Schools, university labs and small survey firms want to fly a camera of their own choice over fields, roofs and test sites. Craft big enough for that camera are awkward in a store room or an estate car. We want a folding-arm hexacopter for our catalogue, sold ready to fly without camera or packs. Staff or students carry it folded, stand it on the ground, open it and fly in dry weather at 0 to 40 °C. Between lessons it hangs on a wall rack, where the arms of neighbouring craft pass each other.

It must take the packs that customers own: lithium polymer, 22.2 V, 5 Ah, 146 × 50 × 45 mm, 745 g, with XT90 plugs. Their camera mounts clip to two 12 mm round rails at 155 mm centres. A short in one motor's circuit must not stop the other motors.

We expect to sell 100 a year, at a works cost under 1,800 dollars. The maker is a general engineering firm with machining, sheet-metal, welding, printing and assembly shops. Its suppliers cover castings, mouldings, extrusions, springs, circuit boards, stock tube and model-aircraft parts.

| Target | Limit |
|---|---|
| Span between opposite motors | 1,200 mm nominal, ±20 mm |
| Payload on the rails | 2 kg |
| Installed motor power | 3,000 W |
| Take-off mass with payload | 8 kg at most |
| Flight time with payload | 12 min at least |
| Folded, propellers off | Inside a 1,000 mm circle, 600 mm high |
| On the rack, propellers on | No arm wider than 150 mm |
| Free height under the rail mounts | 300 mm at least |
| Opening the arms | By hand, no tools, within 2 min |
| Locked arm joint, as thrust loads it | 14 N m |

**Design reasoning**

**What the craft must lift**

I expect 5.6 kg without payload, about 0.2 kg of it wiring, so 7.6 kg or 75 N at take-off. A 16 × 5.5 inch propeller at 5,700 rpm gives about 0.085 × 1.2 × 95² × 0.406⁴ = 25 N. Six give 150 N, twice the weight.

Three load cases follow:

- Full thrust, 25 N at each motor.
- A landing with the whole 75 N on one foot.
- The brief's 14 N m at a locked joint.

**Six rotors that fit the circle**

| Layout | At the brief's limits | Verdict |
|---|---|---|
| Six straight arms, hinged down at the hub's edge, 130 mm out | Arms hang 460 mm to the motors. With 24 mm of motor and 93 mm of packs above, 577 of the 600 mm are gone | 23 mm left over the ground, and six locks |
| The same arms, swung level round the hub | Square to the hub's radius, they reach 1,003 mm over the motors; only swung further, up to the next hinge, do they fit | Tight, and six locks |
| Three inner booms, each with a hinged fork of two outer booms | About 900 mm across and under 520 mm high | Chosen: three locks to work between carrying and flying |

Each fork folds down 285 mm from the centre. Its outer booms stand 57° to either side, which puts the motors 596 mm out. Neighbouring propellers clear each other by about 180 mm.

The rack asks for more. Spread forks are far too wide, so each outer boom also swings in to 2°. That costs six more hinges. With the blades along the booms, a closed arm is about 120 mm wide.

**A boom that holds its own electronics**

The inner boom carries 50 N at 404 mm from the outer hub clamp, or 20 N m.

- A 25 mm round tube with a 1 mm wall has a section modulus of 435 mm³ and sees 46 MPa. Its 23 mm bore won't take a 25 mm wide speed controller.
- A 38 mm round tube is stiff enough, but it shades more of the propeller's wash and has no flats to stop it turning.
- An octagonal tube, 25 × 38 mm with a 1 mm wall, keeps about 850 mm³ where the key screws pierce it. That gives 24 MPa, and the controller fits.

The price aim settles the material: phenolic laminate, bought as sheet and tube, instead of carbon laminate. The octagon is no stock section, so a supplier has yet to quote for making it. The penalty is flex. At 7 GPa the inner boom's end turns 15,300 × 194 / (7,000 × 18,300) = 0.023 rad. That lifts the motors 7 mm at full thrust, and the outer booms add about 2 mm.

**The fold: let thrust close it**

With the hinge on top, thrust would open the joint, and the lock would carry 50 N × 228 mm = 11.4 N m. I put the pin 24 mm below the boom's axis. Thrust then presses the core's face onto the collar's, and the lock holds only the fork's weight: 8.3 N × 170 mm = 1.4 N m, or about 2.2 N m with the outer booms closed.

- **Lock.** A captive M6 thumbscrew drives its cone into a countersink 0.2 mm off centre in the collar's tongue, and so draws the faces tight.
- **Twist.** If one motor of a fork stops, the other twists the joint with 25 N × 303 mm = 7.6 N m. The tongue, 11.96 mm wide in a 12 mm slot, takes it 31 mm above the pin, as about 250 N.
- **Holding while unlocked.** Spring washers load the hinge with 1.4 kN. Two bush flanges at 3.4 mm mean radius give 2 × 0.17 × 1,400 × 3.4 = 1.6 N m, just above the fork's weight with its booms spread.
- **End of travel.** Two slotted stays stop the fork at 100°.

**The swing: one lock for two booms**

Each red clevis straddles an 18 mm lobe of the core on a 4 mm pin. Its bushes are centred 13.7 mm apart, so 14 N m puts 1,020 N on each, or 59 MPa on 4 × 4.3 mm. Both clevis tails meet a stop when spread. One sprung knob under the core, with an 8° taper, snaps up into both and wedges them there; ramps on the tails push it back first, so it engages by itself.

**Hub, legs and camera**

Two 2 mm plates, 44 mm apart, hold each boom in clamps at 52 and 109 mm radius. A 0.6 mm split lets the screws set the grip whatever the tube's tolerance.

The legs hang from the inner booms, so the camera has the space under the hub. They are 20 mm tubes, 390 mm long, splayed by 20.5°. One foot under 75 N bends its leg with 8.9 N m at the socket, or 33 MPa. The rails run in rubber bushes in four hangers.

**Power**

Each controller limits its motor to 22.5 A, or 0.54 N m at 0.024 N m per ampere. With this propeller that takes (14.3 + 2.3) V × 22.5 A, about 375 W of the motor's rated 500 W. Hover needs about 0.27 N m, and the motor is good for 0.4 continuously.

Hovering takes about 79 W of ideal power a rotor, or 790 W in all at 60 % efficiency. Two packs, used to 80 %, hold 178 Wh and last 13.5 minutes. One pack would last about 8. A third, with its tray, would bring the craft to about 8.4 kg, over the mass limit, so I stop at two.

The wiring is sized for 45 A a fork, through 60 A connectors, and 67.5 A a pack, through a 90 A plug. Those are short-time ratings, so the heat of plugs and leads at full thrust has to be measured. A board in every fork has a 30 A fuse for each motor.

A short ahead of the fork boards, or a full pack driving current into an emptier one beside it, could start a fire. So a guard is soldered straight to each battery socket: a board with an 80 A fuse, and transistors that pass current one way only.

At full thrust the fuller of two unequal packs could still be asked for nearly all of the three forks' 135 A, which would blow its fuse in flight. The flight controller therefore reads each pack behind its fuse, and is set to refuse a start when they differ by more than 0.2 V. With about 20 mΩ in each pack and its leads, that shifts 0.2 / (2 × 0.020) = 5 A, so the fuller of two equally worn packs carries 72.5 A at most. An old pack beside a new one shifts more, which must be worked out against the 80 A fuse.

The supply pair and signal cable run inside the inner boom. Opening the fold to 100° draws out up to 44 mm of lead (2 × 28.8 × sin 50°), which comes from shallow waves between rubber clamps. The controllers sit in the outer booms on heat plates, which lead to the metal tip in the propeller's wash.

**Made without moulds**

At 100 craft a year no piece repays a mould or press tool, so metal and laminate shapes stay within sheet cutting, milling and turning. Rubber and foam need only simple knife dies.

| Pieces | Material | Process and what it asks |
|---|---|---|
| Hub plates, antenna plate, trays, leg plates | Phenolic laminate, 2 mm | Routed; flat, rounded corners |
| Booms, legs, rails | Phenolic laminate tube | Sawn; booms drilled in a jig |
| Fork cores, collars, clevises, hub clamps and all clamp caps | Aluminium 7075-T6 | Milled; pockets open to a cutter |
| Leg clamp bases and sockets, rail hangers, boom rings, tip plugs, motor plates | Aluminium 6061-T6 | Milled |
| Posts, propeller nuts | Aluminium 6061-T6 | Turned from bar |
| Fold and swing locks | Aluminium 7075-T6 | Turned, knurled |
| Stays; heat plates | Aluminium 7075-T6; 1050-H14 | Laser-cut |
| Bushes; stay spacers | Phosphor bronze; stainless 303 | Turned |
| Lock springs | Stainless 304 | Coiled |
| Cable clamps; cradles | EPDM; foam | Die-cut |
| Boards | FR4 | Etched |

Motors, propellers, controllers, avionics, connectors, shoulder screws, washers and rubber feet are bought. The board supplier builds the pack guards to order.

**Assembly and service**

1. Build the bottom plate with hangers, rails, posts, clamp bases and the distribution board, wired to the battery sockets and their guards.
2. Bond each collar to its boom, and add the leg.
3. Solder each fork's leads to its board on the bench, fit the board, and pin on the outer booms.
4. Pin the fork to the collar, plug the arm in, lay it in the hub and fit the caps.
5. Close the hub, and add avionics and trays.
6. Test motor direction, then fit the propellers. The customer straps in the packs.

For service, four ring screws free a whole drive, which draws out at the boom's tip and unplugs.

**Check against the brief**

- Span: met, 1,191 mm for 1,200 ± 20.
- Payload, 2 kg: to be tested. It balances midway between the hangers.
- Motor power: met as rated, 6 × 500 W; this propeller uses 375 W of each.
- Take-off mass: 7.6 kg estimated; to be weighed.
- Flight time: 13.5 min estimated; to be tested.
- Folded size: met, about 900 of 1,000 mm across at full fold and under 520 of 600 mm high.
- Arm on the rack: about 120 of 150 mm with the blades laid along the booms, but not secured. Only hinge friction keeps the booms closed, and a turned blade breaks the limit, so each arm needs a strap for both.
- Height under the rail mounts: met, 366 mm for at least 300.
- Opening by hand: three thumbscrews, five turns each; time to be tested.
- 14 N m at a joint: to be tested.
- Short in one motor's circuit: separate fuses; to be tested.
- Rails and packs: met, 12 mm at 155 mm; trays and straps suit the packs.
- Dry use, 0 to 40 °C: to be tested. The motors' bells are vented, so dust can get in.
- Ready to fly: not yet. The receiver is aboard, but a transmitter isn't in the model and must be chosen.
- Works cost: not costed. Parts and hours must be priced against the 1,800 dollars. Phenolic laminate, bought drives and mould-free pieces serve it.

What stays open:

- The booms flex, and the key-screw holes raise stress locally, to about 3 × 24 = 72 MPa. If the tube's rated strength doesn't cover that, the wall must grow. Either way the booms need a proof load.
- Hinge friction exceeds the fork's weight by only about 14 %, so an unlocked fork may sag. With its booms closed it will, so it must stay locked then. The hinge needs a catch to hold it.
- A fork with closed booms can't be folded down, because it would meet its leg. A label at the thumbscrew must say so.
- The packs have no cut-out; the flight controller must land at low voltage, at a threshold still to be set and tried.
- If one pack drops out, the other can carry the hover's 36 A, but full thrust would blow its fuse. The flight controller must then hold the thrust down and land, a function still to be added.

Before release the pack guards need a trial: their heat at 72.5 A, a dead short on a full pack, and a start refused on unequal packs.

design.py (build123d, millimetres) builds the pieces and their assembly, and ends with product, the parts list, where each made piece names the folder of its shop programs. Its other words: bodies: what moves as one, the first standing still; joins: how the copies of a body hold; joints: a tree, each at 0 in the pose drawn; stops: copies that meet at the end of a range; loops: pins that close a linkage; springs: their two ends; cables: drawn only; order: each copy with the way it comes from, and how far; show: about six seconds of the product at work; carries: the load of its use; yearly: how many are made in a year; spec: the ratings, loads, sizes and flows of such a product; drives: what moves each axis; tools: tool points with their payload; balances: it walks, flies, swims or balances. Part 1 of 3:

FILE: design.py
"""Folding Y-arm hexacopter, 1200 mm span, standing with its three forks folded down."""

from math import atan2, cos, degrees, hypot, radians, sin, sqrt, tan

from build123d import *


# Screws: diameter -> pitch, tapping drill, clearance hole
PITCH = {2: 0.4, 2.5: 0.45, 3: 0.5, 4: 0.7, 6: 1.0}
TAP_DRILL = {2: 1.6, 2.5: 2.05, 3: 2.5, 4: 3.3, 6: 5.0}
CLEAR = {2: 2.2, 2.5: 2.7, 3: 3.2}
LEAD_IN = 0.5

TUBE_W, TUBE_H, TUBE_CORNER, TUBE_R = 25, 38, 7, 2.5
TUBE_WALL = 1
BOND_GAP, PLUG_GAP = 0.1, 0.05  # a side: round the tube, and inside it
RUBBER_GRIP, LINER_WALL, DIE_R = 0.97, 0.7, 1.5

# Hub. Heights count from the inner booms' axes.
HUB_FLATS, HUB_GAP, SHEET = 240, 44, 2
DECK = HUB_GAP / 2 + SHEET
ARM_ANGLES = (90, 210, 330)
BAY_ANGLES = (30, 150, 270)
HUB_POST_R, HAND_HOLE_D, HAND_HOLE_AT = 110, 34, (80, 25)
POST_D, POST_WAIST, POST_END, POST_THREAD, SHORT_POST = 6, 4.6, 8, 5.5, 20
ANTENNA_POST_R, ANTENNA_DISC_D = 43, 58
ANTENNA_Z = DECK + HUB_GAP
VENT_W, VENT_FROM, VENT_TO = 3.5, 23, 35
GROMMET_X, GROMMET_HOLE, GROMMET_BORE, GROMMET_D, GROMMET_FLANGE = 57, 12, 9, 15, 1.5  # grommets under the trays

# Boom clamps. The split is wider than the tube's tolerance and squeeze, so the screws set the grip: they are tightened to 0.3 N m.
CLAMP_T, CLAMP_W, CLAMP_WALL, CLAMP_TOP, CLAMP_LUG, CLAMP_SPLIT = 6, 40, 2.5, 23, 5, 0.6
CLAMP_SCREW_Y, CLAMP_PLATE_Y, CLAMP_SIDE_Z, CLAMP_THREAD = 17.4, 8.5, -15.5, 6.5
HUB_CLAMP_R = (52, 109)  # the inner one
LEG_CLAMP_R = (218, 258)

# Inner boom and its collar
INNER_ROOT = 42
FACE_R = 306
COLLAR_W, COLLAR_H, COLLAR_CORNER, COLLAR_L, COLLAR_WALL = 32, 44, 8.5, 13, 3
INNER_L = FACE_R - COLLAR_WALL - INNER_ROOT
GRIP_T, GRIP_AT, GRIP_SQUEEZE, GRIP_POWER_D, GRIP_SIGNAL_D, GRIP_SIGNAL = 3, 46, 0.3, 3.8, 3, (4, 10)
COLLAR_WINDOW, COLLAR_WINDOW_Z = (22, 15, 3.2), -4.5
TONGUE_W, TONGUE_L, TONGUE_LOW, TONGUE_TOP, TONGUE_BEVEL, TONGUE_PLAY, TONGUE_PILOT = 12, 10, 4, 9.5, 1.2, 0.04, 2

# Fold hinge. Places count from the middle of the mating face, in flight.
FOLD_X, FOLD_Z, FOLD_MAX = -21, -24, 100
EYE_R, KNUCKLE_W, EAR_IN, EAR_OUT, EAR_ROOT, EAR_PLAY = 4.8, 9, 5.5, 10, 3.4, 0.3
PIN_D, PIN_THREAD, PIN_HEAD, PLAY = 4, 7, 3, 0.03
BUSH_D, BUSH_L, BUSH_FLANGE_D, BUSH_FLANGE = 6, 4.3, 9.5, 0.98
# DIN 6796 conical spring washers on every hinge pin: bore, outside, thickness, height as set. The nut's just lies flat at 1.4 kN.
HEAD_WASHER, NUT_WASHER = (4.3, 9, 1, 1.2), (3.2, 7, 0.6, 0.6)
STAY_PIN, STAY_PIVOT = (-7, -8), (3.5, 1.5)
STAY_W, STAY_EYE_D, STAY_SLOT, STAY_END, STAY_THREAD = 9.5, 11, 5.4, 4, 4
SPACER_D, SPACER_L, SPACER_FLANGE_D, SPACER_FLANGE = 5, 2.3, 8, 0.7

# Core of the fork
HEAD_L, HEAD_TOP, NOSE_L, NOSE_TOP, CORE_BOTTOM = 19, 25, 33.5, 17, -15.3
SLOT_DEPTH, SLOT_LOW, SLOT_HIGH, SLOT_R = 11, 2.2, 17.5, 1.6
ROOM_W, ROOM_LOW, ROOM_HIGH, ROOM_R, SHELF_X, RECESS_HIGH, RECESS_X = 25, -9.3, 14.5, 4.2, 15, 8, 12.5
ROOM_Z = (ROOM_LOW + ROOM_HIGH) / 2
DUCT, LIP_WINDOW, LIP = (22, 10, ROOM_R), (20.4, 8.6, 3.2), 1.5
NOSE_GRIP_X, GRIP_BRANCH_D = 23, 2.8
WIRE_Z, POWER_Y, SIGNAL_Y = ROOM_LOW + DUCT[1] / 2, 3.2, 8.1  # the row in which the leads cross the fold
SWING_X, SWING_Y, SPREAD, LOBE_R, LOBE_H = 26, 24.5, 57, 7.5, 18
CLOSED, PAD_L, PAD_TOP, PAD_R, STOP_Y, STOP_BACK = 2, 4.5, 12, 15, (5.5, 12.5), 3

# Fold lock: a captive M6 thumbscrew. Its cone bears off centre in the tongue's countersink, and draws the mating faces tight.
KNOB_D, KNOB_H = 12, 6
FOLD_LOCK_X, FOLD_LOCK_DRAW, FOLD_LOCK_SPARE, FOLD_LOCK_STROKE = 6, 0.2, 0.5, 5
BOLT_D, BOLT_NOSE_D, BOLT_CONE, BOLT_RELIEF, BOLT_THREAD_END = 6, 4.6, 1.5, 2, 12.4
CLIP_D, CLIP_T, CLIP_GROOVE, CLIP_GROOVE_W = 7, 0.6, 3.2, 0.7  # DIN 6799 size 3.2
PLUNGER_Z, PLUNGER_L, PLUNGER_NOSE_D, PLUNGER_GAP, BALL_D = -3.7, 9, 3, 0.3, 2.5

# Swing lock: a sprung taper. It stands off the seats' centre, so that it wedges both tails onto their stop.
SEAT_TAPER, SEAT_PLAY, SWING_LOCK_SPARE, SWING_LOCK_STROKE = 8, 0.15, 0.8, 4.5
SWING_LOCK_X = SWING_X - SWING_Y / tan(radians(SPREAD)) + SEAT_PLAY
TAPER_L, TAPER_LEAD, WAIST_D, WAIST_FROM, WAIST_TO = 5.3, 1.5, 9, 5.7, 8.7
GUIDE_L, GUIDE_THREAD, GUIDE_BORE, SPRING_BORE, HEAD_BORE = 14, 6, 4.05, 6.3, 7.3
SPRING_D, SPRING_WIRE, SPRING_COILS, SPRING_L, SPRING_FREE = 6, 0.6, 4, 9.3, 11.3

# Fork board: two fused outlets and eight signal lines. Its x lies across the core, its y upright.
BOARD_T, BOARD_PLAY, BOARD_THREAD = 1.6, 0.3, 4.5
FORK_SCREWS = [(-8.5, 11), (8.5, 11)]
FORK_PLUS, FORK_MINUS, FORK_SIGNAL = (5.8, 5), (9, 1.4), (9.9, WIRE_Z)  # one outer boom's leads
HEAVY_HOLE, MEDIUM_HOLE, LIGHT_HOLE = 3, 2, 1

# XT60 connectors, keyed, with 3.5 mm gold contacts: the housing, and the female's nose
XT60, XT60_NOSE, XT60_KEY, XT60_POLE = (15.5, 8.2), (13.8, 6.4), 2, 3.6
XT60_MALE_L, XT60_FEMALE_L, XT60_NOSE_L, XT60_PIN_D, XT60_PIN_AT, XT60_BACK = 16, 8, 7.7, 2.7, 7.65, 1.85

# Clevis and outer boom. Places count from the swing pin.
CHEEK_W, CHEEK_IN, CHEEK_OUT, CHEEK_BEVEL, BEVEL_FROM, BEVEL_OUT = 16, 10, 20, 1.5, 3, 0.2
PIN_SINK_D, PIN_SINK, SWING_PIN_L = 9.5, HEAD_WASHER[3] + PIN_HEAD, 35
TAIL_T, TAIL_TOE, TAIL_GAP, RAMP_ANGLE, RAMP_LAND, RAMP_FROM = 4.5, 10.5, 0.2, 30, 0.6, 20
SEAT_AT = SWING_Y / sin(radians(SPREAD))
TUBE_FROM, OUTER_L, MOTOR_OUT = 23, 277, 32
PLUG_L, PLUG_WALL, PLUG_ROOM, PLUG_R = 14, 3, (14, 30), 3.2
CLEVIS_WINDOW = (PLUG_ROOM[0], 18, PLUG_R)
RING_L, RING_WALL, RING_EDGE, RING_SCREW_Z, RING_SINK_D = 9, 2.5, 0.3, 8, 5.6
TIP = TUBE_FROM + OUTER_L
MOTOR_X = TIP + MOTOR_OUT

# Motor plate: four M3 on the standard 25 mm circle
MOUNT_D, MOUNT_LOW, MOUNT_TOP, MOTOR_PCD = 38, 4, 8, 25
FOOT_L, FOOT_W, FOOT_H, FOOT_SCREW_Y, FOOT_THREAD = 10, 18, 9, 3.8, 6
FOOT_Z = (MOUNT_LOW + MOUNT_TOP) / 2
LAND_H, LAND_L, FOOT_PLAY = 1.5, 20, 0.04  # lands that clock the foot on the tip plug
PHASE_Z, PHASE_SLOT, PHASE_SLOT_Z, TIP_R = 12.6, (12, 6.4, 3), 12.2, 2.7

# Motor 4114 and 16 x 5.5 inch propeller. Heights count from the motor's face.
BELL_D, BELL_LOW, BELL_HIGH, MOTOR_H, STATOR_D, STATOR_LOW, STATOR_H = 47, 7, 28, 35, 41, 10, 14
BASE_D, BASE_LOW, BASE_HIGH, BEARING_D, BEARING_H, SHAFT_D, STUD_L = 31, 3.5, 6.5, 9, 4, 4, 11.5
PROP_HUB_D, PROP_HUB_H = 18, 5
# Blade sections: radius, chord, thickness, pitch angle, how far forward, how far up
BLADE = [(5, 12, 4.2, 0, 0, 0), (14, 12.5, 4.2, 6, 0, 0.5), (25, 17, 4, 17, 0, 2.3), (41, 31, 3.6, 22, -1.5, 5), (59, 39, 3.2, 19, -3.5, 5.5),
         (77, 39, 2.9, 16, -3.5, 5.5), (95, 37, 2.6, 13.5, -3, 5.5), (113, 34, 2.4, 11.5, -2.5, 5.5), (131, 30, 2.2, 10, -2, 5.5),
         (149, 26, 2, 9, -1.5, 5.5), (167, 21.5, 1.7, 8, -1, 5.5), (185, 16.5, 1.4, 7, -0.5, 5.5), (203, 10, 1, 6, 0, 5.5)]
AEROFOIL = [(0.5, 0), (0.2, 1), (-0.2, 0.8), (-0.5, 0)]  # place along the chord, and share of the thickness
NUT_D, NUT_BASE_D, NUT_BEVEL, NUT_H, NUT_THREAD, TOMMY_D, TOMMY_Z = 16, 13, 1.5, 12.5, 8, 2.5, 8.5
NUT_RUN = 1.6  # pitches of plain hole past the thread

# Legs
LEG_D, LEG_WALL, LEG_L, LEG_SPLAY, LEG_AT = 20, 1, 390, 20.5, (243, -47.5)
SOCKET_W, SOCKET_T, SOCKET_D, SOCKET_L, SOCKET_FLOOR, SOCKET_SCREW_X, SOCKET_THREAD = 28, 8, 25, 28, 1, 10.4, 7
PINCH_X, PINCH_Z, PINCH_W, PINCH_H, PINCH_SLIT = -15.5, -23.5, 11, 9, 1.5
SAW_D, SAW_AT = 40, (-28, -23)
SHOE_D, SHOE_L, SHOE_SOLE, SHOE_R = 24, 22, 4, 3
SHOE_END = LEG_L - SOCKET_FLOOR + SHOE_SOLE
BOOM_Z = (-LEG_AT[1] + (SHOE_END - SHOE_R) * cos(radians(LEG_SPLAY))
          + (SHOE_D / 2 - SHOE_R) * sin(radians(LEG_SPLAY)) + SHOE_R)

# Gimbal rails: the standard 12 mm tubes on 155 mm centres
RAIL_D, RAIL_SPAN, RAIL_Z, RAIL_FRONT = 12, 155, -42, -210
RAIL_L, HANGER_Y = 330, 42
HANGER_T, HANGER_W, HANGER_BORE, HANGER_SCREW_X, HANGER_THREAD = 6, 22, 16, 7.5, 5.5
RAIL_CAP_D, RAIL_CAP_L = 15, 14

# Batteries and trays
VOLTS, MOTOR_AMPS = 22.2, 22.5
PACK, PACK_X, PACK_PAD = (50, 146, 45), 85, (40, 36)
TRAY_X, TRAY_L, TRAY_Z = (52, 119), 160, DECK + SHORT_POST
TRAY_POSTS = [(56.5, -73), (56.5, 73), (113.5, -33), (113.5, 14)]
STRAP_W, STRAP_T, STRAP_Y = 25, 1.5, (-14, 41)
XT90, XT90_POLE, XT90_EAR, XT90_FLANGE, XT90_AT = (10.5, 21), 5.5, 15, 4.5, (43, 64)
XT90_LOW, XT90_MOUTH, XT90_TOP = 15, 38, 52
GUARD = (18, 40, XT90_LOW)  # fuse and ideal diode, soldered under each battery socket
BALANCE_PLUG = (5.7, 19.8, 7.5)  # JST XH, seven ways

# Distribution board. An XT60 socket faces each boom.
PDB_D, PDB_POST_R, PDB_POST_L, PDB_OUT, PDB_IN, PDB_AUX = 80, 34, 10, 13, (2.9, 6.5), ((32, 2), (32, -2))
PDB_Z = -HUB_GAP / 2 + PDB_POST_L
TRUNK_Z = PDB_Z + BOARD_T + XT60[1] / 2

# Avionics: sizes and places
GPS_D, GPS_H = 50, 10
IMU, IMU_AT = (31, 41, 28), (0, 6)
CONTROLLER, CONTROLLER_AT = (38, 51, 15), (-85, 0)
REGULATOR, REGULATOR_AT = (28, 40, 10), (82, -20)
RECEIVER, RECEIVER_AT = (25, 40, 13), (82, 25)
ESC, ESC_X, ESC_POLES, BULLET_L = (68, 8.7, 25), 229, 7, 7
HEAT_W, HEAT_T, HEAT_L, LUG_L, LUG_T, LUG_SCREW = 20, 2.5, 84, 12, 2.7, (-15.5, 4.5)
CRADLE_T, CRADLE_AT, CRADLE_SQUEEZE, CRADLE_VENT = 5, 25, 0.8, (3.2, 8.5)

FOLDS = (93, 96.5, 98)
BLADE_ANGLES = ((31, -35), (36, -17), (48, -28))

ON_FLOOR = (Align.CENTER, Align.CENTER, Align.MIN)
SIDES = (1, -1)


# ---------------------------------------------------------------- shared geometry

def polar(r, angle, across=0):
    """The point r along a direction and `across` to its left."""
    a = radians(angle)
    return r * cos(a) - across * sin(a), r * sin(a) + across * cos(a)


def folded(point, angle):
    """Where a point (x, z) of the core lies once the fork has folded."""
    x, z = polar(point[0] - FOLD_X, -angle, point[1] - FOLD_Z)
    return x + FOLD_X, z + FOLD_Z


def stay_reach(angle):
    """From the stay's pivot on the core to its pin on the collar: distance and direction."""
    x, z = folded(STAY_PIVOT, angle)
    return hypot(STAY_PIN[0] - x, STAY_PIN[1] - z), degrees(atan2(STAY_PIN[1] - z, STAY_PIN[0] - x))


def mirrored(half):
    """A closed outline from its half with positive x."""
    return [*half, *[(-x, y) for x, y in reversed(half)]]


def outline(points, radius=0):
    with BuildSketch() as s:
        Polygon(*points, align=None)
        if radius:
            fillet(s.vertices(), radius)
    face = s.sketch.face()
    return Sketch([face if face.normal_at().Z > 0 else -face])


def octagon(w, h, corner, radius):
    return outline(mirrored([(w / 2 - corner, -h / 2), (w / 2, corner - h / 2), (w / 2, h / 2 - corner), (w / 2 - corner, h / 2)]), radius)


def tube_section(grow=0.0):
    """The boom's outline, grown all round."""
    return octagon(TUBE_W + 2 * grow, TUBE_H + 2 * grow, TUBE_CORNER + grow * (2 - sqrt(2)), TUBE_R + grow)


def slot(a, b, width):
    with BuildSketch() as s:
        with Locations(((a[0] + b[0]) / 2, (a[1] + b[1]) / 2)):
            SlotCenterToCenter(hypot(b[0] - a[0], b[1] - a[1]), width, rotation=degrees(atan2(b[1] - a[1], b[0] - a[0])))
    return s.sketch


def bore(at, along, d, depth):
    """Cuts a plain hole from a point."""
    with Locations(Plane(origin=at, z_dir=along)):
        Cylinder(d / 2, depth, align=ON_FLOOR, mode=Mode.SUBTRACT)


def drilled_depth(d, thread, run=3):
    """A blind hole runs on for some pitches past its thread."""
    return round(thread + run * PITCH[d], 1)


def blind_thread(at, along, d, depth, run=3):
    """Cuts a blind tapped hole, with the tapping drill's run and point."""
    r, end = TAP_DRILL[d] / 2, drilled_depth(d, depth, run)
    bore(at, along, d, depth)
    bore(at, along, 2 * r, end)
    with Locations(Plane(origin=at, z_dir=along).offset(end)):
        Cone(r, 0, r / tan(radians(59)), align=ON_FLOOR, mode=Mode.SUBTRACT)


def near(shapes, x, y):
    """The sketch corner nearest to a place."""
    return shapes.sort_by_distance((x, y, 0))[0]


def arm_holes(radii, across):
    return [polar(r, a, s * across) for a in ARM_ANGLES for r in radii for s in SIDES]


HUB_POSTS = [polar(HUB_POST_R, a) for a in BAY_ANGLES]
ANTENNA_POSTS = [polar(ANTENNA_POST_R, a) for a in range(0, 360, 90)]
DECK_POSTS = [(s * x, y) for s in SIDES for x, y in TRAY_POSTS]
CLAMP_SCREWS = arm_holes(HUB_CLAMP_R, CLAMP_PLATE_Y)
KEY_SCREWS = [polar(r, a) for a in ARM_ANGLES for r in HUB_CLAMP_R]
PDB_POSTS = [polar(PDB_POST_R, a) for a in BAY_ANGLES]
HANGERS = [(s * RAIL_SPAN / 2, t * HANGER_Y) for s in SIDES for t in SIDES]
HANGER_SCREWS = [(x + s * HANGER_SCREW_X, y) for x, y in HANGERS for s in SIDES]
XT90_SCREWS = [(s * XT90_AT[0], XT90_AT[1] + t * XT90_EAR) for s in SIDES for t in SIDES]
LUG_SCREWS = [(LUG_SCREW[0], s * LUG_SCREW[1]) for s in SIDES]
MOTOR_SCREWS = [polar(MOTOR_PCD / 2, a) for a in range(45, 360, 90)]
LEG_PLATE_SCREWS = [*[(r - LEG_AT[0], CLAMP_SIDE_Z - LEG_AT[1]) for r in LEG_CLAMP_R], *[polar(s * SOCKET_SCREW_X, LEG_SPLAY) for s in SIDES]]


# ---------------------------------------------------------------- flat pieces

def hub_plate_blank():
    """The twelve-sided plate with the holes that top and bottom share."""
    with BuildSketch() as s:
        RegularPolygon(HUB_FLATS / 2, 12, major_radius=False, rotation=15)
        fillet(s.vertices(), 4)
        with Locations(*CLAMP_SCREWS, *KEY_SCREWS, *HUB_POSTS, *[polar(HUB_POST_R, a, t * 10) for a in BAY_ANGLES for t in SIDES]):
            Circle(CLEAR[3] / 2, mode=Mode.SUBTRACT)
    return s.sketch


def make_bottom_plate():
    with BuildPart() as p:
        with BuildSketch():
            add(hub_plate_blank())
            with Locations(*[polar(HAND_HOLE_AT[0], a, s * HAND_HOLE_AT[1]) for a in BAY_ANGLES for s in SIDES]):
                Circle(HAND_HOLE_D / 2, mode=Mode.SUBTRACT)
            spare = [*[polar(HUB_POST_R, a, s * 40) for a in BAY_ANGLES for s in SIDES], *mirrored([(60, -60), (70, -69)])]
            with Locations(*PDB_POSTS, *HANGER_SCREWS, *spare):
                Circle(CLEAR[3] / 2, mode=Mode.SUBTRACT)
        extrude(amount=SHEET)
    return p.part


def make_top_plate():
    with BuildPart() as p:
        with BuildSketch():
            add(hub_plate_blank())
            spare = [polar(HUB_POST_R, a, s * 19) for a in BAY_ANGLES for s in SIDES]
            with Locations(*ANTENNA_POSTS, *DECK_POSTS, *XT90_SCREWS, *spare):
                Circle(CLEAR[3] / 2, mode=Mode.SUBTRACT)
            for a in range(0, 360, 45):
                add(slot(polar(VENT_FROM, a), polar(VENT_TO, a), VENT_W), mode=Mode.SUBTRACT)
            add(slot((0, -66), (0, -72), 6), mode=Mode.SUBTRACT)
            add(slot((0, -82), (0, -92), VENT_W), mode=Mode.SUBTRACT)
            for s in SIDES:
                add(outline([(s * 9, -64), (s * 31, -64), (s * 17, -39), (s * 9, -43)], 2), mode=Mode.SUBTRACT)
                add(outline([(s * 34, 32), (s * 50, 36), (s * 50, 12)], 2), mode=Mode.SUBTRACT)
                for a, b, width in (((13, -76), (34, -97), VENT_W), ((24, -73), (44, -90), 5), ((42, -43), (50, -51), 7),
                                    ((62, -52), (72, -61), 5), ((28, 92), (33, 107), 5)):
                    add(slot((s * a[0], a[1]), (s * b[0], b[1]), width), mode=Mode.SUBTRACT)
                with Locations((s * XT90_AT[0], XT90_AT[1])):
                    RectangleRounded(XT90[0] + 0.6, XT90[1] + 0.6, 2, mode=Mode.SUBTRACT)
                with Locations((s * GROMMET_X, 0)):
                    Circle(GROMMET_HOLE / 2, mode=Mode.SUBTRACT)
        extrude(amount=SHEET)
    return p.part


def make_antenna_plate():
    with BuildPart() as p:
        with BuildSketch() as s:
            Circle(ANTENNA_DISC_D / 2)
            for a in (0, 90):
                SlotCenterToCenter(2 * ANTENNA_POST_R, 11, rotation=a)
            fillet([v for v in s.vertices() if abs(hypot(v.X, v.Y) - ANTENNA_DISC_D / 2) < 0.01 and min(abs(v.X), abs(v.Y)) > 1], 10)
            with Locations(*ANTENNA_POSTS):
                Circle(CLEAR[3] / 2, mode=Mode.SUBTRACT)
            for a in range(45, 360, 90):
                add(slot(polar(12, a), polar(21, a), 6), mode=Mode.SUBTRACT)
        extrude(amount=SHEET)
    return p.part


def make_battery_tray():
    """The right-hand tray; turned over, it is the left-hand one."""
    with BuildPart() as p:
        with BuildSketch():
            with Locations((sum(TRAY_X) / 2, 0)):
                RectangleRounded(TRAY_X[1] - TRAY_X[0], TRAY_L, 5)
            with Locations(*TRAY_POSTS):
                Circle(CLEAR[3] / 2, mode=Mode.SUBTRACT)
            with Locations(*[(PACK_X + s * (PACK[0] + STRAP_T) / 2, y) for s in SIDES for y in STRAP_Y]):
                SlotCenterToCenter(STRAP_W - 1, VENT_W, rotation=90, mode=Mode.SUBTRACT)
            with Locations((PACK_X, 0)):
                with GridLocations(0, 36, 1, 4):
                    RectangleRounded(32, 26, 5, mode=Mode.SUBTRACT)
        extrude(amount=SHEET)
    return p.part


def make_leg_plate():
    """Origin on the leg's axis, between the socket's screws; x outward, y up."""
    with BuildPart() as p:
        with BuildSketch():
            add(outline([(-30, 39), (-22, 42.5), (14, 42.5), (21, 38), (21, 19), (14, -1), (-11, -10), (-29, 9)], 3))
            with Locations(*LEG_PLATE_SCREWS, (-4.5, 38), (1, 38), (6.5, 38), (-11, 29), (-18, 30), (-22, 24)):
                Circle(CLEAR[3] / 2, mode=Mode.SUBTRACT)
            for x, low, high in ((-17, 13, 18), (-11, 9, 20), (-5, 8, 20), (1, 10, 20), (7, 12, 19)):
                add(slot((x, low), (x, high), CLEAR[3]), mode=Mode.SUBTRACT)
        extrude(amount=SHEET)
    return p.part


def make_stay():
    """Origin at its pivot. The slot's far end stops the fold."""
    first, last = stay_reach(0)[0] - 3, stay_reach(FOLD_MAX)[0] - (STAY_SLOT - SPACER_D) / 2
    with BuildPart() as p:
        with BuildSketch() as s:
            add(slot((0, 0), (last + STAY_END - (STAY_W - STAY_SLOT) / 2, 0), STAY_W))
            Circle(STAY_EYE_D / 2)
            fillet([v for v in s.vertices() if 0 < v.X < STAY_EYE_D / 2], 4)
            Circle(STAY_SLOT / 2, mode=Mode.SUBTRACT)
            add(slot((first, 0), (last, 0), STAY_SLOT), mode=Mode.SUBTRACT)
        extrude(amount=SHEET)
    return p.part


GRIP_W, GRIP_H = (size / 2 - TUBE_WALL + GRIP_SQUEEZE for size in (TUBE_W, TUBE_H))
GRIP_OUTLINE = mirrored([(GRIP_W - TUBE_CORNER, -GRIP_H), (GRIP_W, TUBE_CORNER - GRIP_H), (GRIP_W, GRIP_H - TUBE_CORNER), (GRIP_W - TUBE_CORNER, GRIP_H)])
GRIP_HOLES = [((s * x, y), d) for x, y, d in ((XT60_POLE, TRUNK_Z, GRIP_POWER_D), (*GRIP_SIGNAL, GRIP_SIGNAL_D)) for s in SIDES]
FORK_GRIP_OUTLINE = mirrored([(DUCT[0] / 2 + GRIP_SQUEEZE, s * (DUCT[1] / 2 + GRIP_SQUEEZE)) for s in (-1, 1)])
FORK_GRIP_R = ROOM_R + GRIP_SQUEEZE
FORK_GRIP_HOLES = [((s * x, 0), d) for x, d in ((POWER_Y, GRIP_POWER_D), (SIGNAL_Y, GRIP_SIGNAL_D)) for s in SIDES]
NOSE_GRIP_OUTLINE = mirrored([(ROOM_W / 2 + GRIP_SQUEEZE, s * ((ROOM_HIGH - ROOM_LOW) / 2 + GRIP_SQUEEZE)) for s in (-1, 1)])
NOSE_GRIP_HOLES = [((x, y - ROOM_Z), GRIP_BRANCH_D) for x, y in mirrored([FORK_PLUS, FORK_MINUS, FORK_SIGNAL])]


def rubber_grip(corners, radius, holes):
    with BuildPart() as p:
        with BuildSketch():
            add(outline(corners, radius))
            for centre, d in holes:
                with Locations(centre):
                    Circle(d / 2, mode=Mode.SUBTRACT)
        extrude(amount=GRIP_T)
    return p.part


def make_cable_clamp():
    """Rubber in the inner boom's root, knife-slit to go over the leads. It keeps the pull of folding off their plugs."""
    return rubber_grip(GRIP_OUTLINE, DIE_R, GRIP_HOLES)


def make_fork_cable_clamp():
    """Two plies of rubber behind the core's lip. They keep pull and bending off the solder joints, and aim the leads at the collar's window."""
    return rubber_grip(FORK_GRIP_OUTLINE, FORK_GRIP_R, FORK_GRIP_HOLES)


def make_nose_cable_clamp():
    """Two plies of rubber that shut the board's room, and hold the outer booms' leads where they leave for the swing hinges."""
    return rubber_grip(NOSE_GRIP_OUTLINE, FORK_GRIP_R, NOSE_GRIP_HOLES)


def make_heat_plate():
    """Carries a speed controller, and leads its heat to the tip plug, ring and motor plate in the propeller's wash. Origin at the tube's end."""
    with BuildPart() as p:
        with BuildSketch():
            with Locations((-RING_L - 1 - HEAT_L / 2, 0)):
                RectangleRounded(HEAT_L, HEAT_W, 2)
            with Locations(*LUG_SCREWS):
                Circle(CLEAR[3] / 2, mode=Mode.SUBTRACT)
        extrude(amount=HEAT_T)
    return p.part


CRADLE_W, CRADLE_H = (size / 2 - TUBE_WALL + CRADLE_SQUEEZE for size in (TUBE_W, TUBE_H))
CRADLE_QUARTER = [(CRADLE_W - CRADLE_VENT[0], CRADLE_VENT[1] - 2), (CRADLE_W, CRADLE_VENT[1]), (CRADLE_W, CRADLE_H - TUBE_CORNER), (CRADLE_W - TUBE_CORNER, CRADLE_H)]
CRADLE_OUTLINE = mirrored([*[(x, -y) for x, y in reversed(CRADLE_QUARTER)], *CRADLE_QUARTER])
CRADLE_WINDOW = mirrored([((ESC[1] - CRADLE_SQUEEZE) / 2, s * (ESC[2] - CRADLE_SQUEEZE) / 2) for s in (-1, 1)])


def make_cradle():
    """Foam that steadies a speed controller's inner end in its boom; air passes by the notch in each side."""
    with BuildPart() as p:
        with BuildSketch():
            add(outline(CRADLE_OUTLINE, DIE_R))
            add(outline(CRADLE_WINDOW, DIE_R), mode=Mode.SUBTRACT)
        extrude(amount=CRADLE_T)
    return p.part


# ---------------------------------------------------------------- tubes

BOOM_KEYS, COLLAR_KEY = [r - INNER_ROOT for r in HUB_CLAMP_R], FACE_R + STAY_PIN[0] - INNER_ROOT


def make_inner_boom():
    """The ends of the hub's key screws and of the stays' screws enter its holes."""
    with BuildPart() as p:
        with BuildSketch(Plane.YZ):
            add(tube_section())
            add(tube_section(-TUBE_WALL), mode=Mode.SUBTRACT)
        extrude(amount=INNER_L)
        for x in BOOM_KEYS:
            bore((x, 0, -TUBE_H / 2), (0, 0, 1), CLEAR[3], TUBE_H)
        bore((COLLAR_KEY, -TUBE_W / 2, STAY_PIN[1]), (0, 1, 0), CLEAR[3], TUBE_W)
    return p.part


def make_outer_boom():
    with BuildPart() as p:
        with BuildSketch(Plane.YZ):
            add(tube_section())
            add(tube_section(-TUBE_WALL), mode=Mode.SUBTRACT)
        extrude(amount=OUTER_L)
        for x in (RING_L / 2, OUTER_L - RING_L / 2):
            for s in SIDES:
                bore((x, -TUBE_W / 2, s * RING_SCREW_Z), (0, 1, 0), CLEAR[2.5], TUBE_W)
    return p.part


def round_tube(d, length):
    with BuildPart() as p:
        with BuildSketch():
            Circle(d / 2)
            Circle(d / 2 - LEG_WALL, mode=Mode.SUBTRACT)
        extrude(amount=length)
    return p.part


def make_leg():
    return round_tube(LEG_D, LEG_L)


def make_rail():
    return round_tube(RAIL_D, RAIL_L)


# ---------------------------------------------------------------- clamps, sockets and hangers

def clamp_half(half):
    """Half a boom clamp, flat on the table: x across the boom, y away from the split."""
    with BuildSketch() as s:
        add(outline(mirrored(half)))
        fillet([v for v in s.vertices() if v.Y > CLAMP_LUG + 1], 1.5)
        add(tube_section(), mode=Mode.SUBTRACT)
    return s.sketch


CLAMP_SIDE = TUBE_W / 2 + CLAMP_WALL
LUGGED_HALF = [(CLAMP_W / 2, CLAMP_SPLIT / 2), (CLAMP_W / 2, CLAMP_LUG), (CLAMP_SIDE, CLAMP_LUG), (CLAMP_SIDE, 16), (CLAMP_TOP / 2, HUB_GAP / 2)]


def lugged_clamp(lug_hole):
    with BuildPart() as p:
        extrude(clamp_half(LUGGED_HALF), amount=CLAMP_T / 2, both=True)
        for s in SIDES:
            bore((s * CLAMP_SCREW_Y, 0, 0), (0, 1, 0), lug_hole, CLAMP_LUG)
        for x in (-CLAMP_PLATE_Y, 0, CLAMP_PLATE_Y):
            bore((x, HUB_GAP / 2, 0), (0, -1, 0), 3, 9)
    return p.part


def make_clamp_cap():
    return lugged_clamp(CLEAR[2.5])


def make_hub_clamp_base():
    return lugged_clamp(2.5)


def make_leg_clamp_base():
    with BuildPart() as p:
        extrude(clamp_half([(CLAMP_W / 2, CLAMP_SPLIT / 2), (CLAMP_W / 2, 19), (CLAMP_W / 2 - 3, HUB_GAP / 2)]), amount=CLAMP_T / 2, both=True)
        for s in SIDES:
            blind_thread((s * CLAMP_SCREW_Y, CLAMP_SPLIT / 2, 0), (0, 1, 0), 2.5, CLAMP_THREAD)
            bore((s * CLAMP_W / 2, -CLAMP_SIDE_Z, 0), (-s, 0, 0), 3, 13)
    return p.part


def make_leg_socket(slit=True):
    """z up along the leg; the pinch lugs point to the hub."""
    with BuildPart() as p:
        with BuildSketch(Plane.XY.offset(-SOCKET_T / 2)):
            RectangleRounded(SOCKET_W, CLAMP_W, 1)
        extrude(amount=SOCKET_T)
        with BuildSketch(Plane.XY.offset(-SOCKET_L)) as neck:
            Circle(SOCKET_D / 2)
            with Locations((-SOCKET_W / 2, 0)):
                Rectangle(SOCKET_W / 2, PINCH_W, align=(Align.MIN, Align.CENTER))
            fillet([near(neck.vertices(), 1 - SOCKET_D / 2, s * PINCH_W / 2) for s in SIDES], 4.2)
        extrude(amount=SOCKET_L - SOCKET_T / 2)
        with Locations((PINCH_X, 0, PINCH_Z)):
            Box(7, PINCH_W, PINCH_H)
        bore((0, 0, -SOCKET_L), (0, 0, 1), LEG_D + BOND_GAP, SOCKET_L + SOCKET_FLOOR)
        bore((0, 0, 0), (0, 0, 1), LEG_D - 4, SOCKET_T)
        chamfer([e for e in p.edges().filter_by(GeomType.CIRCLE).group_by(Axis.Z)[0] if abs(e.radius - LEG_D / 2) < BOND_GAP], LEAD_IN)
        if slit:
            with BuildSketch(Plane.XZ):
                add(slot(SAW_AT, (SAW_AT[0], SAW_AT[1] - SAW_D), SAW_D))
            extrude(amount=PINCH_SLIT / 2, both=True, mode=Mode.SUBTRACT)
        bore((PINCH_X, 0, PINCH_Z), (0, 1, 0), CLEAR[3], PINCH_W)
        bore((PINCH_X, 0, PINCH_Z), (0, -1, 0), 3, PINCH_W)
        for s in SIDES:
            for t in SIDES:
                blind_thread((s * SOCKET_SCREW_X, t * CLAMP_W / 2, 0), (0, -t, 0), 3, SOCKET_THREAD)
    return p.part


def make_rail_hanger():
    """Flat on the table, origin on the rail, y up."""
    top = -DECK - RAIL_Z
    with BuildPart() as p:
        with BuildSketch():
            Circle(HANGER_W / 2)
            Rectangle(HANGER_W, top, align=(Align.CENTER, Align.MIN))
            Circle(HANGER_BORE / 2, mode=Mode.SUBTRACT)
        extrude(amount=HANGER_T / 2, both=True)
        for s in SIDES:
            blind_thread((s * HANGER_SCREW_X, top, 0), (0, -1, 0), 3, HANGER_THREAD)
    return p.part


# ---------------------------------------------------------------- fork

def collar_section():
    return octagon(COLLAR_W, COLLAR_H, COLLAR_CORNER, 2)


def make_end_collar():
    """Origin in the middle of the mating face, x outward. Its tongue keys the raised fork against twisting."""
    with BuildPart() as p:
        with BuildSketch(Plane.YZ):
            add(collar_section())
            with Locations((0, COLLAR_WINDOW_Z)):
                RectangleRounded(*COLLAR_WINDOW, mode=Mode.SUBTRACT)
        extrude(amount=-COLLAR_L)
        with BuildSketch(Plane.YZ.offset(-COLLAR_L)):
            add(tube_section(BOND_GAP))
        extrude(amount=COLLAR_L - COLLAR_WALL, mode=Mode.SUBTRACT)
        with BuildSketch(Plane.XZ):
            with Locations((FOLD_X, FOLD_Z)):
                Circle(EYE_R)
            add(outline([(FOLD_X, FOLD_Z + EYE_R), (-COLLAR_WALL, FOLD_Z + EYE_R), (-COLLAR_WALL, -COLLAR_H / 2), (FOLD_X + 1.6, FOLD_Z - EYE_R + 0.3), (FOLD_X, FOLD_Z)]))
        extrude(amount=KNUCKLE_W / 2, both=True)
        with BuildSketch(Plane.XZ):
            add(outline([(0, TONGUE_LOW), (TONGUE_L, TONGUE_LOW), (TONGUE_L, TONGUE_TOP - TONGUE_BEVEL), (TONGUE_L - TONGUE_BEVEL, TONGUE_TOP), (0, TONGUE_TOP)]))
        extrude(amount=(TONGUE_W - TONGUE_PLAY) / 2, both=True)
        # Bevel that clears the roots of the core's ears
        with BuildSketch(Plane.XZ):
            add(outline([(-COLLAR_WALL, -COLLAR_H / 2), (0, -COLLAR_H / 2), (0, COLLAR_WALL - COLLAR_H / 2)]))
        extrude(amount=COLLAR_W / 2, both=True, mode=Mode.SUBTRACT)
        bore((FOLD_X, -KNUCKLE_W / 2, FOLD_Z), (0, 1, 0), BUSH_D, KNUCKLE_W)
        with Locations((FOLD_LOCK_X - FOLD_LOCK_DRAW, 0, TONGUE_TOP)):
            CounterSinkHole(TONGUE_PILOT / 2, BOLT_NOSE_D / 2, TONGUE_TOP - TONGUE_LOW, 90)
        bore((STAY_PIN[0], -COLLAR_W / 2, STAY_PIN[1]), (0, 1, 0), 3, COLLAR_W)
    return p.part


def tail_end(y):
    """x of a tail's end at y: spread, it lies along the fork's middle."""
    return (y * cos(radians(SPREAD)) + TAIL_GAP) / sin(radians(SPREAD)) - SEAT_AT


def tail_side(x):
    """y of a tail's flank at x."""
    return CHEEK_W / 2 + (TAIL_TOE - CHEEK_W / 2) * x / tail_end(TAIL_TOE)


def tail_flank(y):
    """x in the core of the left tail's leading flank at y, with the boom spread."""
    (x0, y0), (x1, y1) = (polar(x, SPREAD, -tail_side(x)) for x in (0, tail_end(TAIL_TOE)))
    return SWING_X + x0 + (y - SWING_Y - y0) * (x1 - x0) / (y1 - y0)


def taper_radius(z):
    """The swing lock's radius at z from its nose."""
    return KNOB_D / 2 - (TAPER_L - z) * tan(radians(SEAT_TAPER))


def seat_radius(z):
    """The radius of a tail's seat at the height z."""
    return taper_radius(CORE_BOTTOM - SWING_LOCK_SPARE - z) + SEAT_PLAY


def cheek_flank(x):
    """y of the left cheeks' inner flank at x, with the boom closed."""
    return SWING_Y + (x - SWING_X) * tan(radians(CLOSED)) - CHEEK_W / 2 / cos(radians(CLOSED))


def make_fork_core():
    """Origin in the middle of the mating face, x outward, as in flight."""
    side, top = COLLAR_W / 2, COLLAR_H / 2
    with BuildPart() as p:
        # Head
        with BuildSketch(Plane.YZ) as head:
            add(outline(mirrored([(side, CORE_BOTTOM), (side, top - COLLAR_CORNER), (side - COLLAR_CORNER - HEAD_TOP + top, HEAD_TOP)])))
            fillet([v for v in head.vertices() if v.Y > 0], 2)
        extrude(amount=NOSE_L)
        # Nose: its flared end stops the closed booms
        with Locations((HEAD_L, 0, NOSE_TOP)):
            Box(NOSE_L, COLLAR_W, HEAD_TOP, align=(Align.MIN, Align.CENTER, Align.MIN), mode=Mode.SUBTRACT)
        with BuildSketch(Plane.XY.offset(CORE_BOTTOM)) as nose:
            pad = [(cheek_flank(x), x) for x in (NOSE_L - PAD_L, NOSE_L)]
            add(outline([(y, x) for x, y in mirrored([(side, HEAD_L), (side, SWING_X), *pad])]))
            fillet([near(nose.vertices(), SWING_X, s * side) for s in SIDES], PAD_R)
        extrude(amount=PAD_TOP - CORE_BOTTOM)
        # Lobes for the swing pins
        with BuildSketch() as lobes:
            with Locations((SWING_X, 0)):
                SlotCenterToCenter(2 * SWING_Y, 2 * LOBE_R, rotation=90)
            with Locations((HEAD_L, 0)):
                Rectangle(HEAD_L, COLLAR_W)
            fillet([near(lobes.vertices(), SWING_X - LOBE_R, s * side) for s in SIDES], ROOM_R)
        extrude(amount=LOBE_H / 2, both=True)
        # Stop for the tails of the spread booms
        with BuildSketch(Plane.XY.offset(CORE_BOTTOM)):
            stop = [(y, tail_flank(y)) for y in STOP_Y]
            add(outline([(y, x) for x, y in mirrored([*stop, (STOP_Y[1], stop[1][1] + STOP_BACK)])]))
        extrude(amount=-TAIL_T)
        # Ears of the fold hinge
        with Locations((0, 0, CORE_BOTTOM)):
            Box(EAR_ROOT, 2 * EAR_OUT, CORE_BOTTOM - FOLD_Z + EYE_R, align=(Align.MIN, Align.CENTER, Align.MAX))
        with BuildSketch(Plane.XZ.offset(EAR_IN), Plane.XZ.offset(-EAR_OUT)) as ear:
            with Locations((FOLD_X, FOLD_Z)):
                Circle(EYE_R)
            ridge, low = -top - EAR_PLAY, FOLD_Z - EYE_R
            add(outline([(FOLD_X, low), (EAR_ROOT, low), (EAR_ROOT, CORE_BOTTOM), (0, CORE_BOTTOM), (0, ridge), (FOLD_X, ridge)]))
            fillet([near(ear.vertices(), x, ridge) for x in (FOLD_X + EYE_R, 0)], PLUG_R)
        extrude(amount=EAR_OUT - EAR_IN)
        # From the nose: the board's room, a recess for its solder joints, the duct for the cable clamps, and the window in their lip
        for high, floor in ((ROOM_HIGH, SHELF_X), (RECESS_HIGH, RECESS_X)):
            with BuildSketch(Plane.YZ.offset(floor)):
                with Locations((0, (ROOM_LOW + high) / 2)):
                    RectangleRounded(ROOM_W, high - ROOM_LOW, ROOM_R)
            extrude(amount=NOSE_L, mode=Mode.SUBTRACT)
        for size, floor in ((DUCT, LIP), (LIP_WINDOW, 0)):
            with BuildSketch(Plane.YZ.offset(floor)):
                with Locations((0, WIRE_Z)):
                    RectangleRounded(*size)
            extrude(amount=NOSE_L, mode=Mode.SUBTRACT)
        # Slot for the collar's tongue, with its lead-in
        for grow, depth, taper in ((0, SLOT_DEPTH, 0), (LEAD_IN, LEAD_IN, 45)):
            with BuildSketch(Plane.YZ):
                with Locations((0, (SLOT_LOW + SLOT_HIGH) / 2)):
                    RectangleRounded(TONGUE_W + 2 * grow, SLOT_HIGH - SLOT_LOW + 2 * grow, SLOT_R + grow)
            extrude(amount=depth, taper=taper, mode=Mode.SUBTRACT)
        for y, z in FORK_SCREWS:
            blind_thread((SHELF_X, y, z), (-1, 0, 0), 2, BOARD_THREAD)
        for s in SIDES:
            bore((SWING_X, s * SWING_Y, -LOBE_H / 2), (0, 0, 1), BUSH_D, LOBE_H)
            blind_thread((STAY_PIVOT[0], s * side, STAY_PIVOT[1]), (0, -s, 0), 3, STAY_THREAD)
        bore((FOLD_X, -EAR_OUT, FOLD_Z), (0, 1, 0), PIN_D, 2 * EAR_OUT)
        bore((FOLD_LOCK_X, 0, SLOT_HIGH - 1), (0, 0, 1), BOLT_D, HEAD_TOP)
        bore((FOLD_LOCK_X, 0, HEAD_TOP + PLUNGER_Z), (1, 0, 0), 4, HEAD_L - FOLD_LOCK_X)
        bore((SWING_LOCK_X, 0, WIRE_Z), (0, 0, -1), 3, -CORE_BOTTOM)
    return p.part


def plug_section():
    return tube_section(-TUBE_WALL - PLUG_GAP)


# The line at the foot of each ramp runs just outside the tail's flank
RAMP_OUT = 0.5
RAMP_DEPTH = TAIL_T - RAMP_LAND + RAMP_OUT * tan(radians(RAMP_ANGLE))
RAMPS = [[(x, s * (tail_side(x) + RAMP_OUT)) for x in (-SEAT_AT, -RAMP_FROM)] for s in SIDES]


def make_clevis():
    """Origin on the swing pin, x along the outer boom."""
    half = CHEEK_W / 2
    with BuildPart() as p:
        with BuildSketch(Plane.YZ.offset(TUBE_FROM)):
            add(plug_section())
        extrude(amount=PLUG_L)
        chamfer(p.edges().group_by(Axis.X)[-1], LEAD_IN)
        with BuildSketch(Plane.XY.offset(CHEEK_IN), Plane.XY.offset(-CHEEK_OUT)):
            Circle(half)
            Rectangle(TUBE_FROM, CHEEK_W, align=(Align.MIN, Align.CENTER))
        extrude(amount=CHEEK_OUT - CHEEK_IN)
        # Tail, with the tapered seat for the swing lock
        with BuildSketch(Plane.XY.offset(-CHEEK_OUT)):
            add(outline([(tail_end(0), 0), (tail_end(TAIL_TOE), -TAIL_TOE), (0, -half), (0, half), (tail_end(TAIL_TOE), TAIL_TOE)]))
        extrude(amount=TAIL_T)
        with Locations((-SEAT_AT, 0, -CHEEK_OUT)):
            Cone(seat_radius(-CHEEK_OUT), seat_radius(TAIL_T - CHEEK_OUT), TAIL_T, align=ON_FLOOR, mode=Mode.SUBTRACT)
        # Ramps, which lift the lock as the boom spreads
        reach = RAMP_DEPTH / tan(radians(RAMP_ANGLE))
        for path in RAMPS:
            with BuildSketch(Plane.XY.offset(-CHEEK_OUT)):
                add(slot(*path, 2 * reach))
            extrude(amount=RAMP_DEPTH - 0.1, taper=90 - RAMP_ANGLE, mode=Mode.SUBTRACT)
        # Bevels along the cheeks
        for s in SIDES:
            with BuildSketch(Plane(origin=(0, 0, s * CHEEK_OUT), x_dir=(1, 0, 0), z_dir=(0, 0, -s))):
                for t in SIDES:
                    add(slot((BEVEL_FROM, t * (half + BEVEL_OUT)), (TUBE_FROM + 3, t * (half + BEVEL_OUT)), 2 * (CHEEK_BEVEL + BEVEL_OUT)))
            extrude(amount=CHEEK_BEVEL + 0.1, taper=45, mode=Mode.SUBTRACT)
        with BuildSketch(Plane.YZ.offset(TUBE_FROM + PLUG_WALL)):
            RectangleRounded(*PLUG_ROOM, PLUG_R)
        extrude(amount=PLUG_L, mode=Mode.SUBTRACT)
        with BuildSketch(Plane.YZ.offset(TUBE_FROM)):
            RectangleRounded(*CLEVIS_WINDOW)
        extrude(amount=PLUG_WALL, mode=Mode.SUBTRACT)
        bore((0, 0, -CHEEK_OUT), (0, 0, 1), PIN_D, 2 * CHEEK_OUT)
        bore((0, 0, CHEEK_OUT), (0, 0, -1), PIN_SINK_D, PIN_SINK)
        for s in SIDES:
            bore((TUBE_FROM + RING_L / 2, -TUBE_W / 2, s * RING_SCREW_Z), (0, 1, 0), 2.5, TUBE_W)
    return p.part


def make_boom_ring():
    outside = TUBE_W / 2 + RING_WALL
    with BuildPart() as p:
        with BuildSketch(Plane.YZ):
            add(tube_section(RING_WALL))
            add(tube_section(BOND_GAP), mode=Mode.SUBTRACT)
        extrude(amount=RING_L / 2, both=True)
        chamfer(p.edges().group_by(Axis.X)[0] + p.edges().group_by(Axis.X)[-1], RING_EDGE)
        for s in SIDES:
            with Locations(Plane(origin=(0, s * outside, 0), x_dir=(1, 0, 0), z_dir=(0, s, 0))):
                with Locations((0, RING_SCREW_Z), (0, -RING_SCREW_Z)):
                    CounterSinkHole(CLEAR[2.5] / 2, RING_SINK_D / 2, RING_WALL + 1, 90)
    return p.part


def make_tip_plug():
    """Origin at the tube's end, x outward."""
    inside, outside = PLUG_ROOM[0] / 2, TUBE_W / 2 - TUBE_WALL - PLUG_GAP
    with BuildPart() as p:
        with BuildSketch(Plane.YZ):
            add(plug_section())
        extrude(amount=-RING_L)
        chamfer(p.edges().group_by(Axis.X)[0], LEAD_IN)
        with BuildSketch(Plane.YZ.offset(-PLUG_WALL)):
            RectangleRounded(PLUG_ROOM[0], PLUG_ROOM[1] + 1, TIP_R)
        extrude(amount=-RING_L, mode=Mode.SUBTRACT)
        # Lug for the heat plate
        with Locations((-RING_L, inside, 0)):
            Box(LUG_L, LUG_T, HEAT_W, align=(Align.MAX, Align.MIN, Align.CENTER))
        # Lands on both sides of the motor plate's foot
        land = outside - (FOOT_W + FOOT_PLAY) / 2
        with Locations(*[(LAND_H / 2, s * (outside - land / 2), 0) for s in SIDES]):
            Box(LAND_H, land, LAND_L)
        with BuildSketch(Plane.YZ):
            with Locations((0, PHASE_SLOT_Z)):
                RectangleRounded(*PHASE_SLOT)
            with Locations((0, -7)):
                RectangleRounded(11, 12, TIP_R)  # vent
            with Locations((FOOT_SCREW_Y, FOOT_Z), (-FOOT_SCREW_Y, FOOT_Z)):
                Circle(CLEAR[3] / 2)
        extrude(amount=-PLUG_WALL, mode=Mode.SUBTRACT)
        for s in SIDES:
            bore((-RING_L / 2, -TUBE_W / 2, s * RING_SCREW_Z), (0, 1, 0), 2.5, TUBE_W)
        for x, z in LUG_SCREWS:
            bore((x, inside, z), (0, 1, 0), 3, LUG_T)
    return p.part

def make_motor_plate():
    """Origin at the tube's end, x outward."""
    with BuildPart() as p:
        with BuildSketch(Plane.XY.offset(MOUNT_LOW)) as s:
            Rectangle(MOTOR_OUT, FOOT_W, align=(Align.MIN, Align.CENTER))
            with Locations((MOTOR_OUT, 0)):
                Circle(MOUNT_D / 2)
            fillet([near(s.vertices(), MOTOR_OUT - MOUNT_D / 2, t * FOOT_W / 2) for t in SIDES], 6)
            with Locations((MOTOR_OUT, 0)):
                Circle(4, mode=Mode.SUBTRACT)
                with PolarLocations(MOTOR_PCD / 2 - 1.5, 4, start_angle=45):
                    SlotCenterToCenter(3, CLEAR[3], mode=Mode.SUBTRACT)
                with PolarLocations(11.5, 4):
                    SlotCenterToCenter(6, CLEAR[3], mode=Mode.SUBTRACT)
        extrude(amount=MOUNT_TOP - MOUNT_LOW)
        with Locations((FOOT_L / 2, 0, FOOT_Z)):
            Box(FOOT_L, FOOT_W, FOOT_H)
        for t in SIDES:
            blind_thread((0, t * FOOT_SCREW_Y, FOOT_Z), (1, 0, 0), 3, FOOT_THREAD)
    return p.part


# ---------------------------------------------------------------- turned pieces

def turned(profile):
    """A solid of revolution about z from its (radius, z) outline."""
    with BuildPart() as p:
        with BuildSketch(Plane.XZ):
            add(outline(profile))
        revolve(axis=Axis.Z)
    return p.part


def post_profile(length):
    """From one end to the middle, and mirrored: (radius, z)."""
    end = min(POST_END, length / 5)
    half = [(POST_D / 2 - 0.3, 0), (POST_D / 2, 0.3), (POST_D / 2, end), (POST_WAIST / 2, 2 * end)]
    return [*half, *[(r, length - z) for r, z in reversed(half)]]


def post(length):
    with BuildPart() as p:
        add(turned([(0, 0), *post_profile(length), (0, length)]))
        blind_thread((0, 0, 0), (0, 0, 1), 3, POST_THREAD)
        blind_thread((0, 0, length), (0, 0, -1), 3, POST_THREAD)
    return p.part


def make_long_post():
    return post(HUB_GAP)


def make_short_post():
    return post(SHORT_POST)


BUSH_R = (BUSH_D - PLAY) / 2
BUSH_PROFILE = [(BUSH_R - 0.3, -BUSH_L), (BUSH_R, 0.6 - BUSH_L), (BUSH_R, 0), (BUSH_FLANGE_D / 2, 0), (BUSH_FLANGE_D / 2, BUSH_FLANGE)]


def make_bush():
    """The flange's underside lies at z = 0."""
    return turned([(PIN_D / 2, -BUSH_L), *BUSH_PROFILE, (PIN_D / 2, BUSH_FLANGE)])


SPACER_PROFILE = [(SPACER_D / 2, 0), (SPACER_D / 2, SPACER_L), (SPACER_FLANGE_D / 2, SPACER_L), (SPACER_FLANGE_D / 2, SPACER_L + SPACER_FLANGE)]


def make_stay_spacer():
    """Its screw clamps it, and the stay runs free under its flange."""
    return turned([(CLEAR[3] / 2, 0), *SPACER_PROFILE, (CLEAR[3] / 2, SPACER_L + SPACER_FLANGE)])


def knob_profile(low, high):
    r = KNOB_D / 2
    return [(r - LEAD_IN, low), (r, low + LEAD_IN), (r, high - LEAD_IN), (r - LEAD_IN, high)]


# Heights count from the underside of the fold lock's head, screwed home
FOLD_LOCK_Z = HEAD_TOP + FOLD_LOCK_SPARE
BOLT_L, CLIP_Z = FOLD_LOCK_Z - TONGUE_TOP - FOLD_LOCK_DRAW, SLOT_HIGH - FOLD_LOCK_STROKE - FOLD_LOCK_Z
BOLT_END, THREAD_BEVEL = -BOLT_L - BOLT_CONE, (BOLT_D - BOLT_NOSE_D) / 2
FOLD_LOCK_PROFILE = [(BOLT_NOSE_D / 2 - BOLT_CONE, BOLT_END), (BOLT_NOSE_D / 2, -BOLT_L), (BOLT_NOSE_D / 2, -BOLT_THREAD_END),
                     (BOLT_D / 2, THREAD_BEVEL - BOLT_THREAD_END), (BOLT_D / 2, 0), *knob_profile(0, KNOB_H)]


def groove(d, low, high):
    """What a groove down to a diameter takes from a knob."""
    return turned([(d / 2, low), (KNOB_D, low), (KNOB_D, high), (d / 2, high)])


def make_fold_lock():
    """Knurled thumbscrew. A ball plunger drags on its thread, and an E-clip keeps it captive."""
    with BuildPart() as p:
        add(turned([(0, BOLT_END), *FOLD_LOCK_PROFILE, (0, KNOB_H)]))
        add(groove(BOLT_NOSE_D, -BOLT_RELIEF, 0), mode=Mode.SUBTRACT)
        add(groove(CLIP_GROOVE, CLIP_Z - CLIP_GROOVE_W, CLIP_Z), mode=Mode.SUBTRACT)
    return p.part


# Heights count from the swing lock's nose
GUIDE_TOP = GUIDE_L - SWING_LOCK_SPARE
SWING_LOCK_TOP = GUIDE_TOP + PIN_HEAD
SWING_LOCK_PROFILE = [(taper_radius(TAPER_LEAD) - TAPER_LEAD, 0), (taper_radius(TAPER_LEAD), TAPER_LEAD), (KNOB_D / 2, TAPER_L),
                      (KNOB_D / 2, SWING_LOCK_TOP - LEAD_IN), (KNOB_D / 2 - LEAD_IN, SWING_LOCK_TOP)]
SWING_LOCK_BORES = {GUIDE_BORE: 0, SPRING_BORE: GUIDE_TOP - SPRING_L, HEAD_BORE: GUIDE_TOP - SWING_LOCK_STROKE}


def make_swing_lock():
    """Knurled pull knob on a shoulder screw. The tails' ramps lift it, and its spring drives its self-locking taper into both seats."""
    with BuildPart() as p:
        add(turned([(0, 0), *SWING_LOCK_PROFILE, (0, SWING_LOCK_TOP)]))
        add(groove(WAIST_D, WAIST_FROM, WAIST_TO), mode=Mode.SUBTRACT)
        for d, floor in SWING_LOCK_BORES.items():
            bore((0, 0, floor), (0, 0, 1), d, SWING_LOCK_TOP)
    return p.part


def make_lock_spring():
    r = SPRING_D / 2
    return turned([(r - SPRING_WIRE, 0), (r, 0), (r, SPRING_L), (r - SPRING_WIRE, SPRING_L)])


def make_propeller_nut():
    r = NUT_D / 2
    with BuildPart() as p:
        with BuildSketch(Plane.XZ):
            with BuildLine():
                Polyline((0, NUT_H), (0, 0), (NUT_BASE_D / 2, 0), (r, NUT_BEVEL), (r, NUT_H - r))
                RadiusArc((r, NUT_H - r), (0, NUT_H), -r)
            make_face()
        revolve(axis=Axis.Z)
        blind_thread((0, 0, 0), (0, 0, 1), 6, NUT_THREAD, NUT_RUN)
        bore((-r, 0, TOMMY_Z), (1, 0, 0), TOMMY_D, NUT_D)
    return p.part


# ---------------------------------------------------------------- boards

FORK_BOARD = (ROOM_W - 2 * BOARD_PLAY, ROOM_HIGH - ROOM_LOW - 2 * BOARD_PLAY, ROOM_R - BOARD_PLAY)


def make_fork_board():
    with BuildPart() as p:
        with BuildSketch():
            with Locations((0, ROOM_Z)):
                RectangleRounded(*FORK_BOARD)
            with Locations(*FORK_SCREWS):
                Circle(CLEAR[2] / 2, mode=Mode.SUBTRACT)
            with Locations(*[(s * POWER_Y, WIRE_Z) for s in SIDES]):
                Circle(HEAVY_HOLE / 2, mode=Mode.SUBTRACT)
            with Locations(*mirrored([FORK_PLUS, FORK_MINUS])):
                Circle(MEDIUM_HOLE / 2, mode=Mode.SUBTRACT)
        extrude(amount=BOARD_T)
    return p.part


def make_distribution_board():
    with BuildPart() as p:
        with BuildSketch():
            Circle(PDB_D / 2)
            with Locations(*PDB_POSTS):
                Circle(CLEAR[3] / 2, mode=Mode.SUBTRACT)
            with Locations(*[(s * PDB_IN[0], t * PDB_IN[1]) for s in SIDES for t in SIDES]):
                Circle(HEAVY_HOLE / 2, mode=Mode.SUBTRACT)
            with Locations(*arm_holes([PDB_OUT], XT60_POLE)):
                Circle(XT60_PIN_D / 2, mode=Mode.SUBTRACT)
            with Locations(*PDB_AUX):
                Circle(LIGHT_HOLE / 2, mode=Mode.SUBTRACT)
        extrude(amount=BOARD_T)
    return p.part


# ---------------------------------------------------------------- bought parts

def hex_socket(z, across, depth):
    with BuildSketch(Plane.XY.offset(z)) as s:
        RegularPolygon(across / 2, 6, major_radius=False)
    extrude(s.sketch, amount=-depth, mode=Mode.SUBTRACT)


def screw(d, length, head, across):
    """A screw with a hexagon socket; head is its (radius, z) outline from the shank up."""
    with BuildPart() as p:
        add(turned([(0, -length), (d / 2, -length), *head, (0, head[-1][1])]))
        hex_socket(head[-1][1], across, 0.4 * d)
    return p.part


def make_button_screw(length):
    return screw(3, length, [(1.5, 0), (2.85, 0), (2.4, 1), (1.3, 1.65)], 2)


def make_cap_screw(d, length):
    r, across = {2: (1.9, 1.5), 2.5: (2.25, 2), 3: (2.75, 2.5)}[d]
    return screw(d, length, [(d / 2, 0), (r, 0), (r, d - 0.2), (r - 0.2, d)], across)
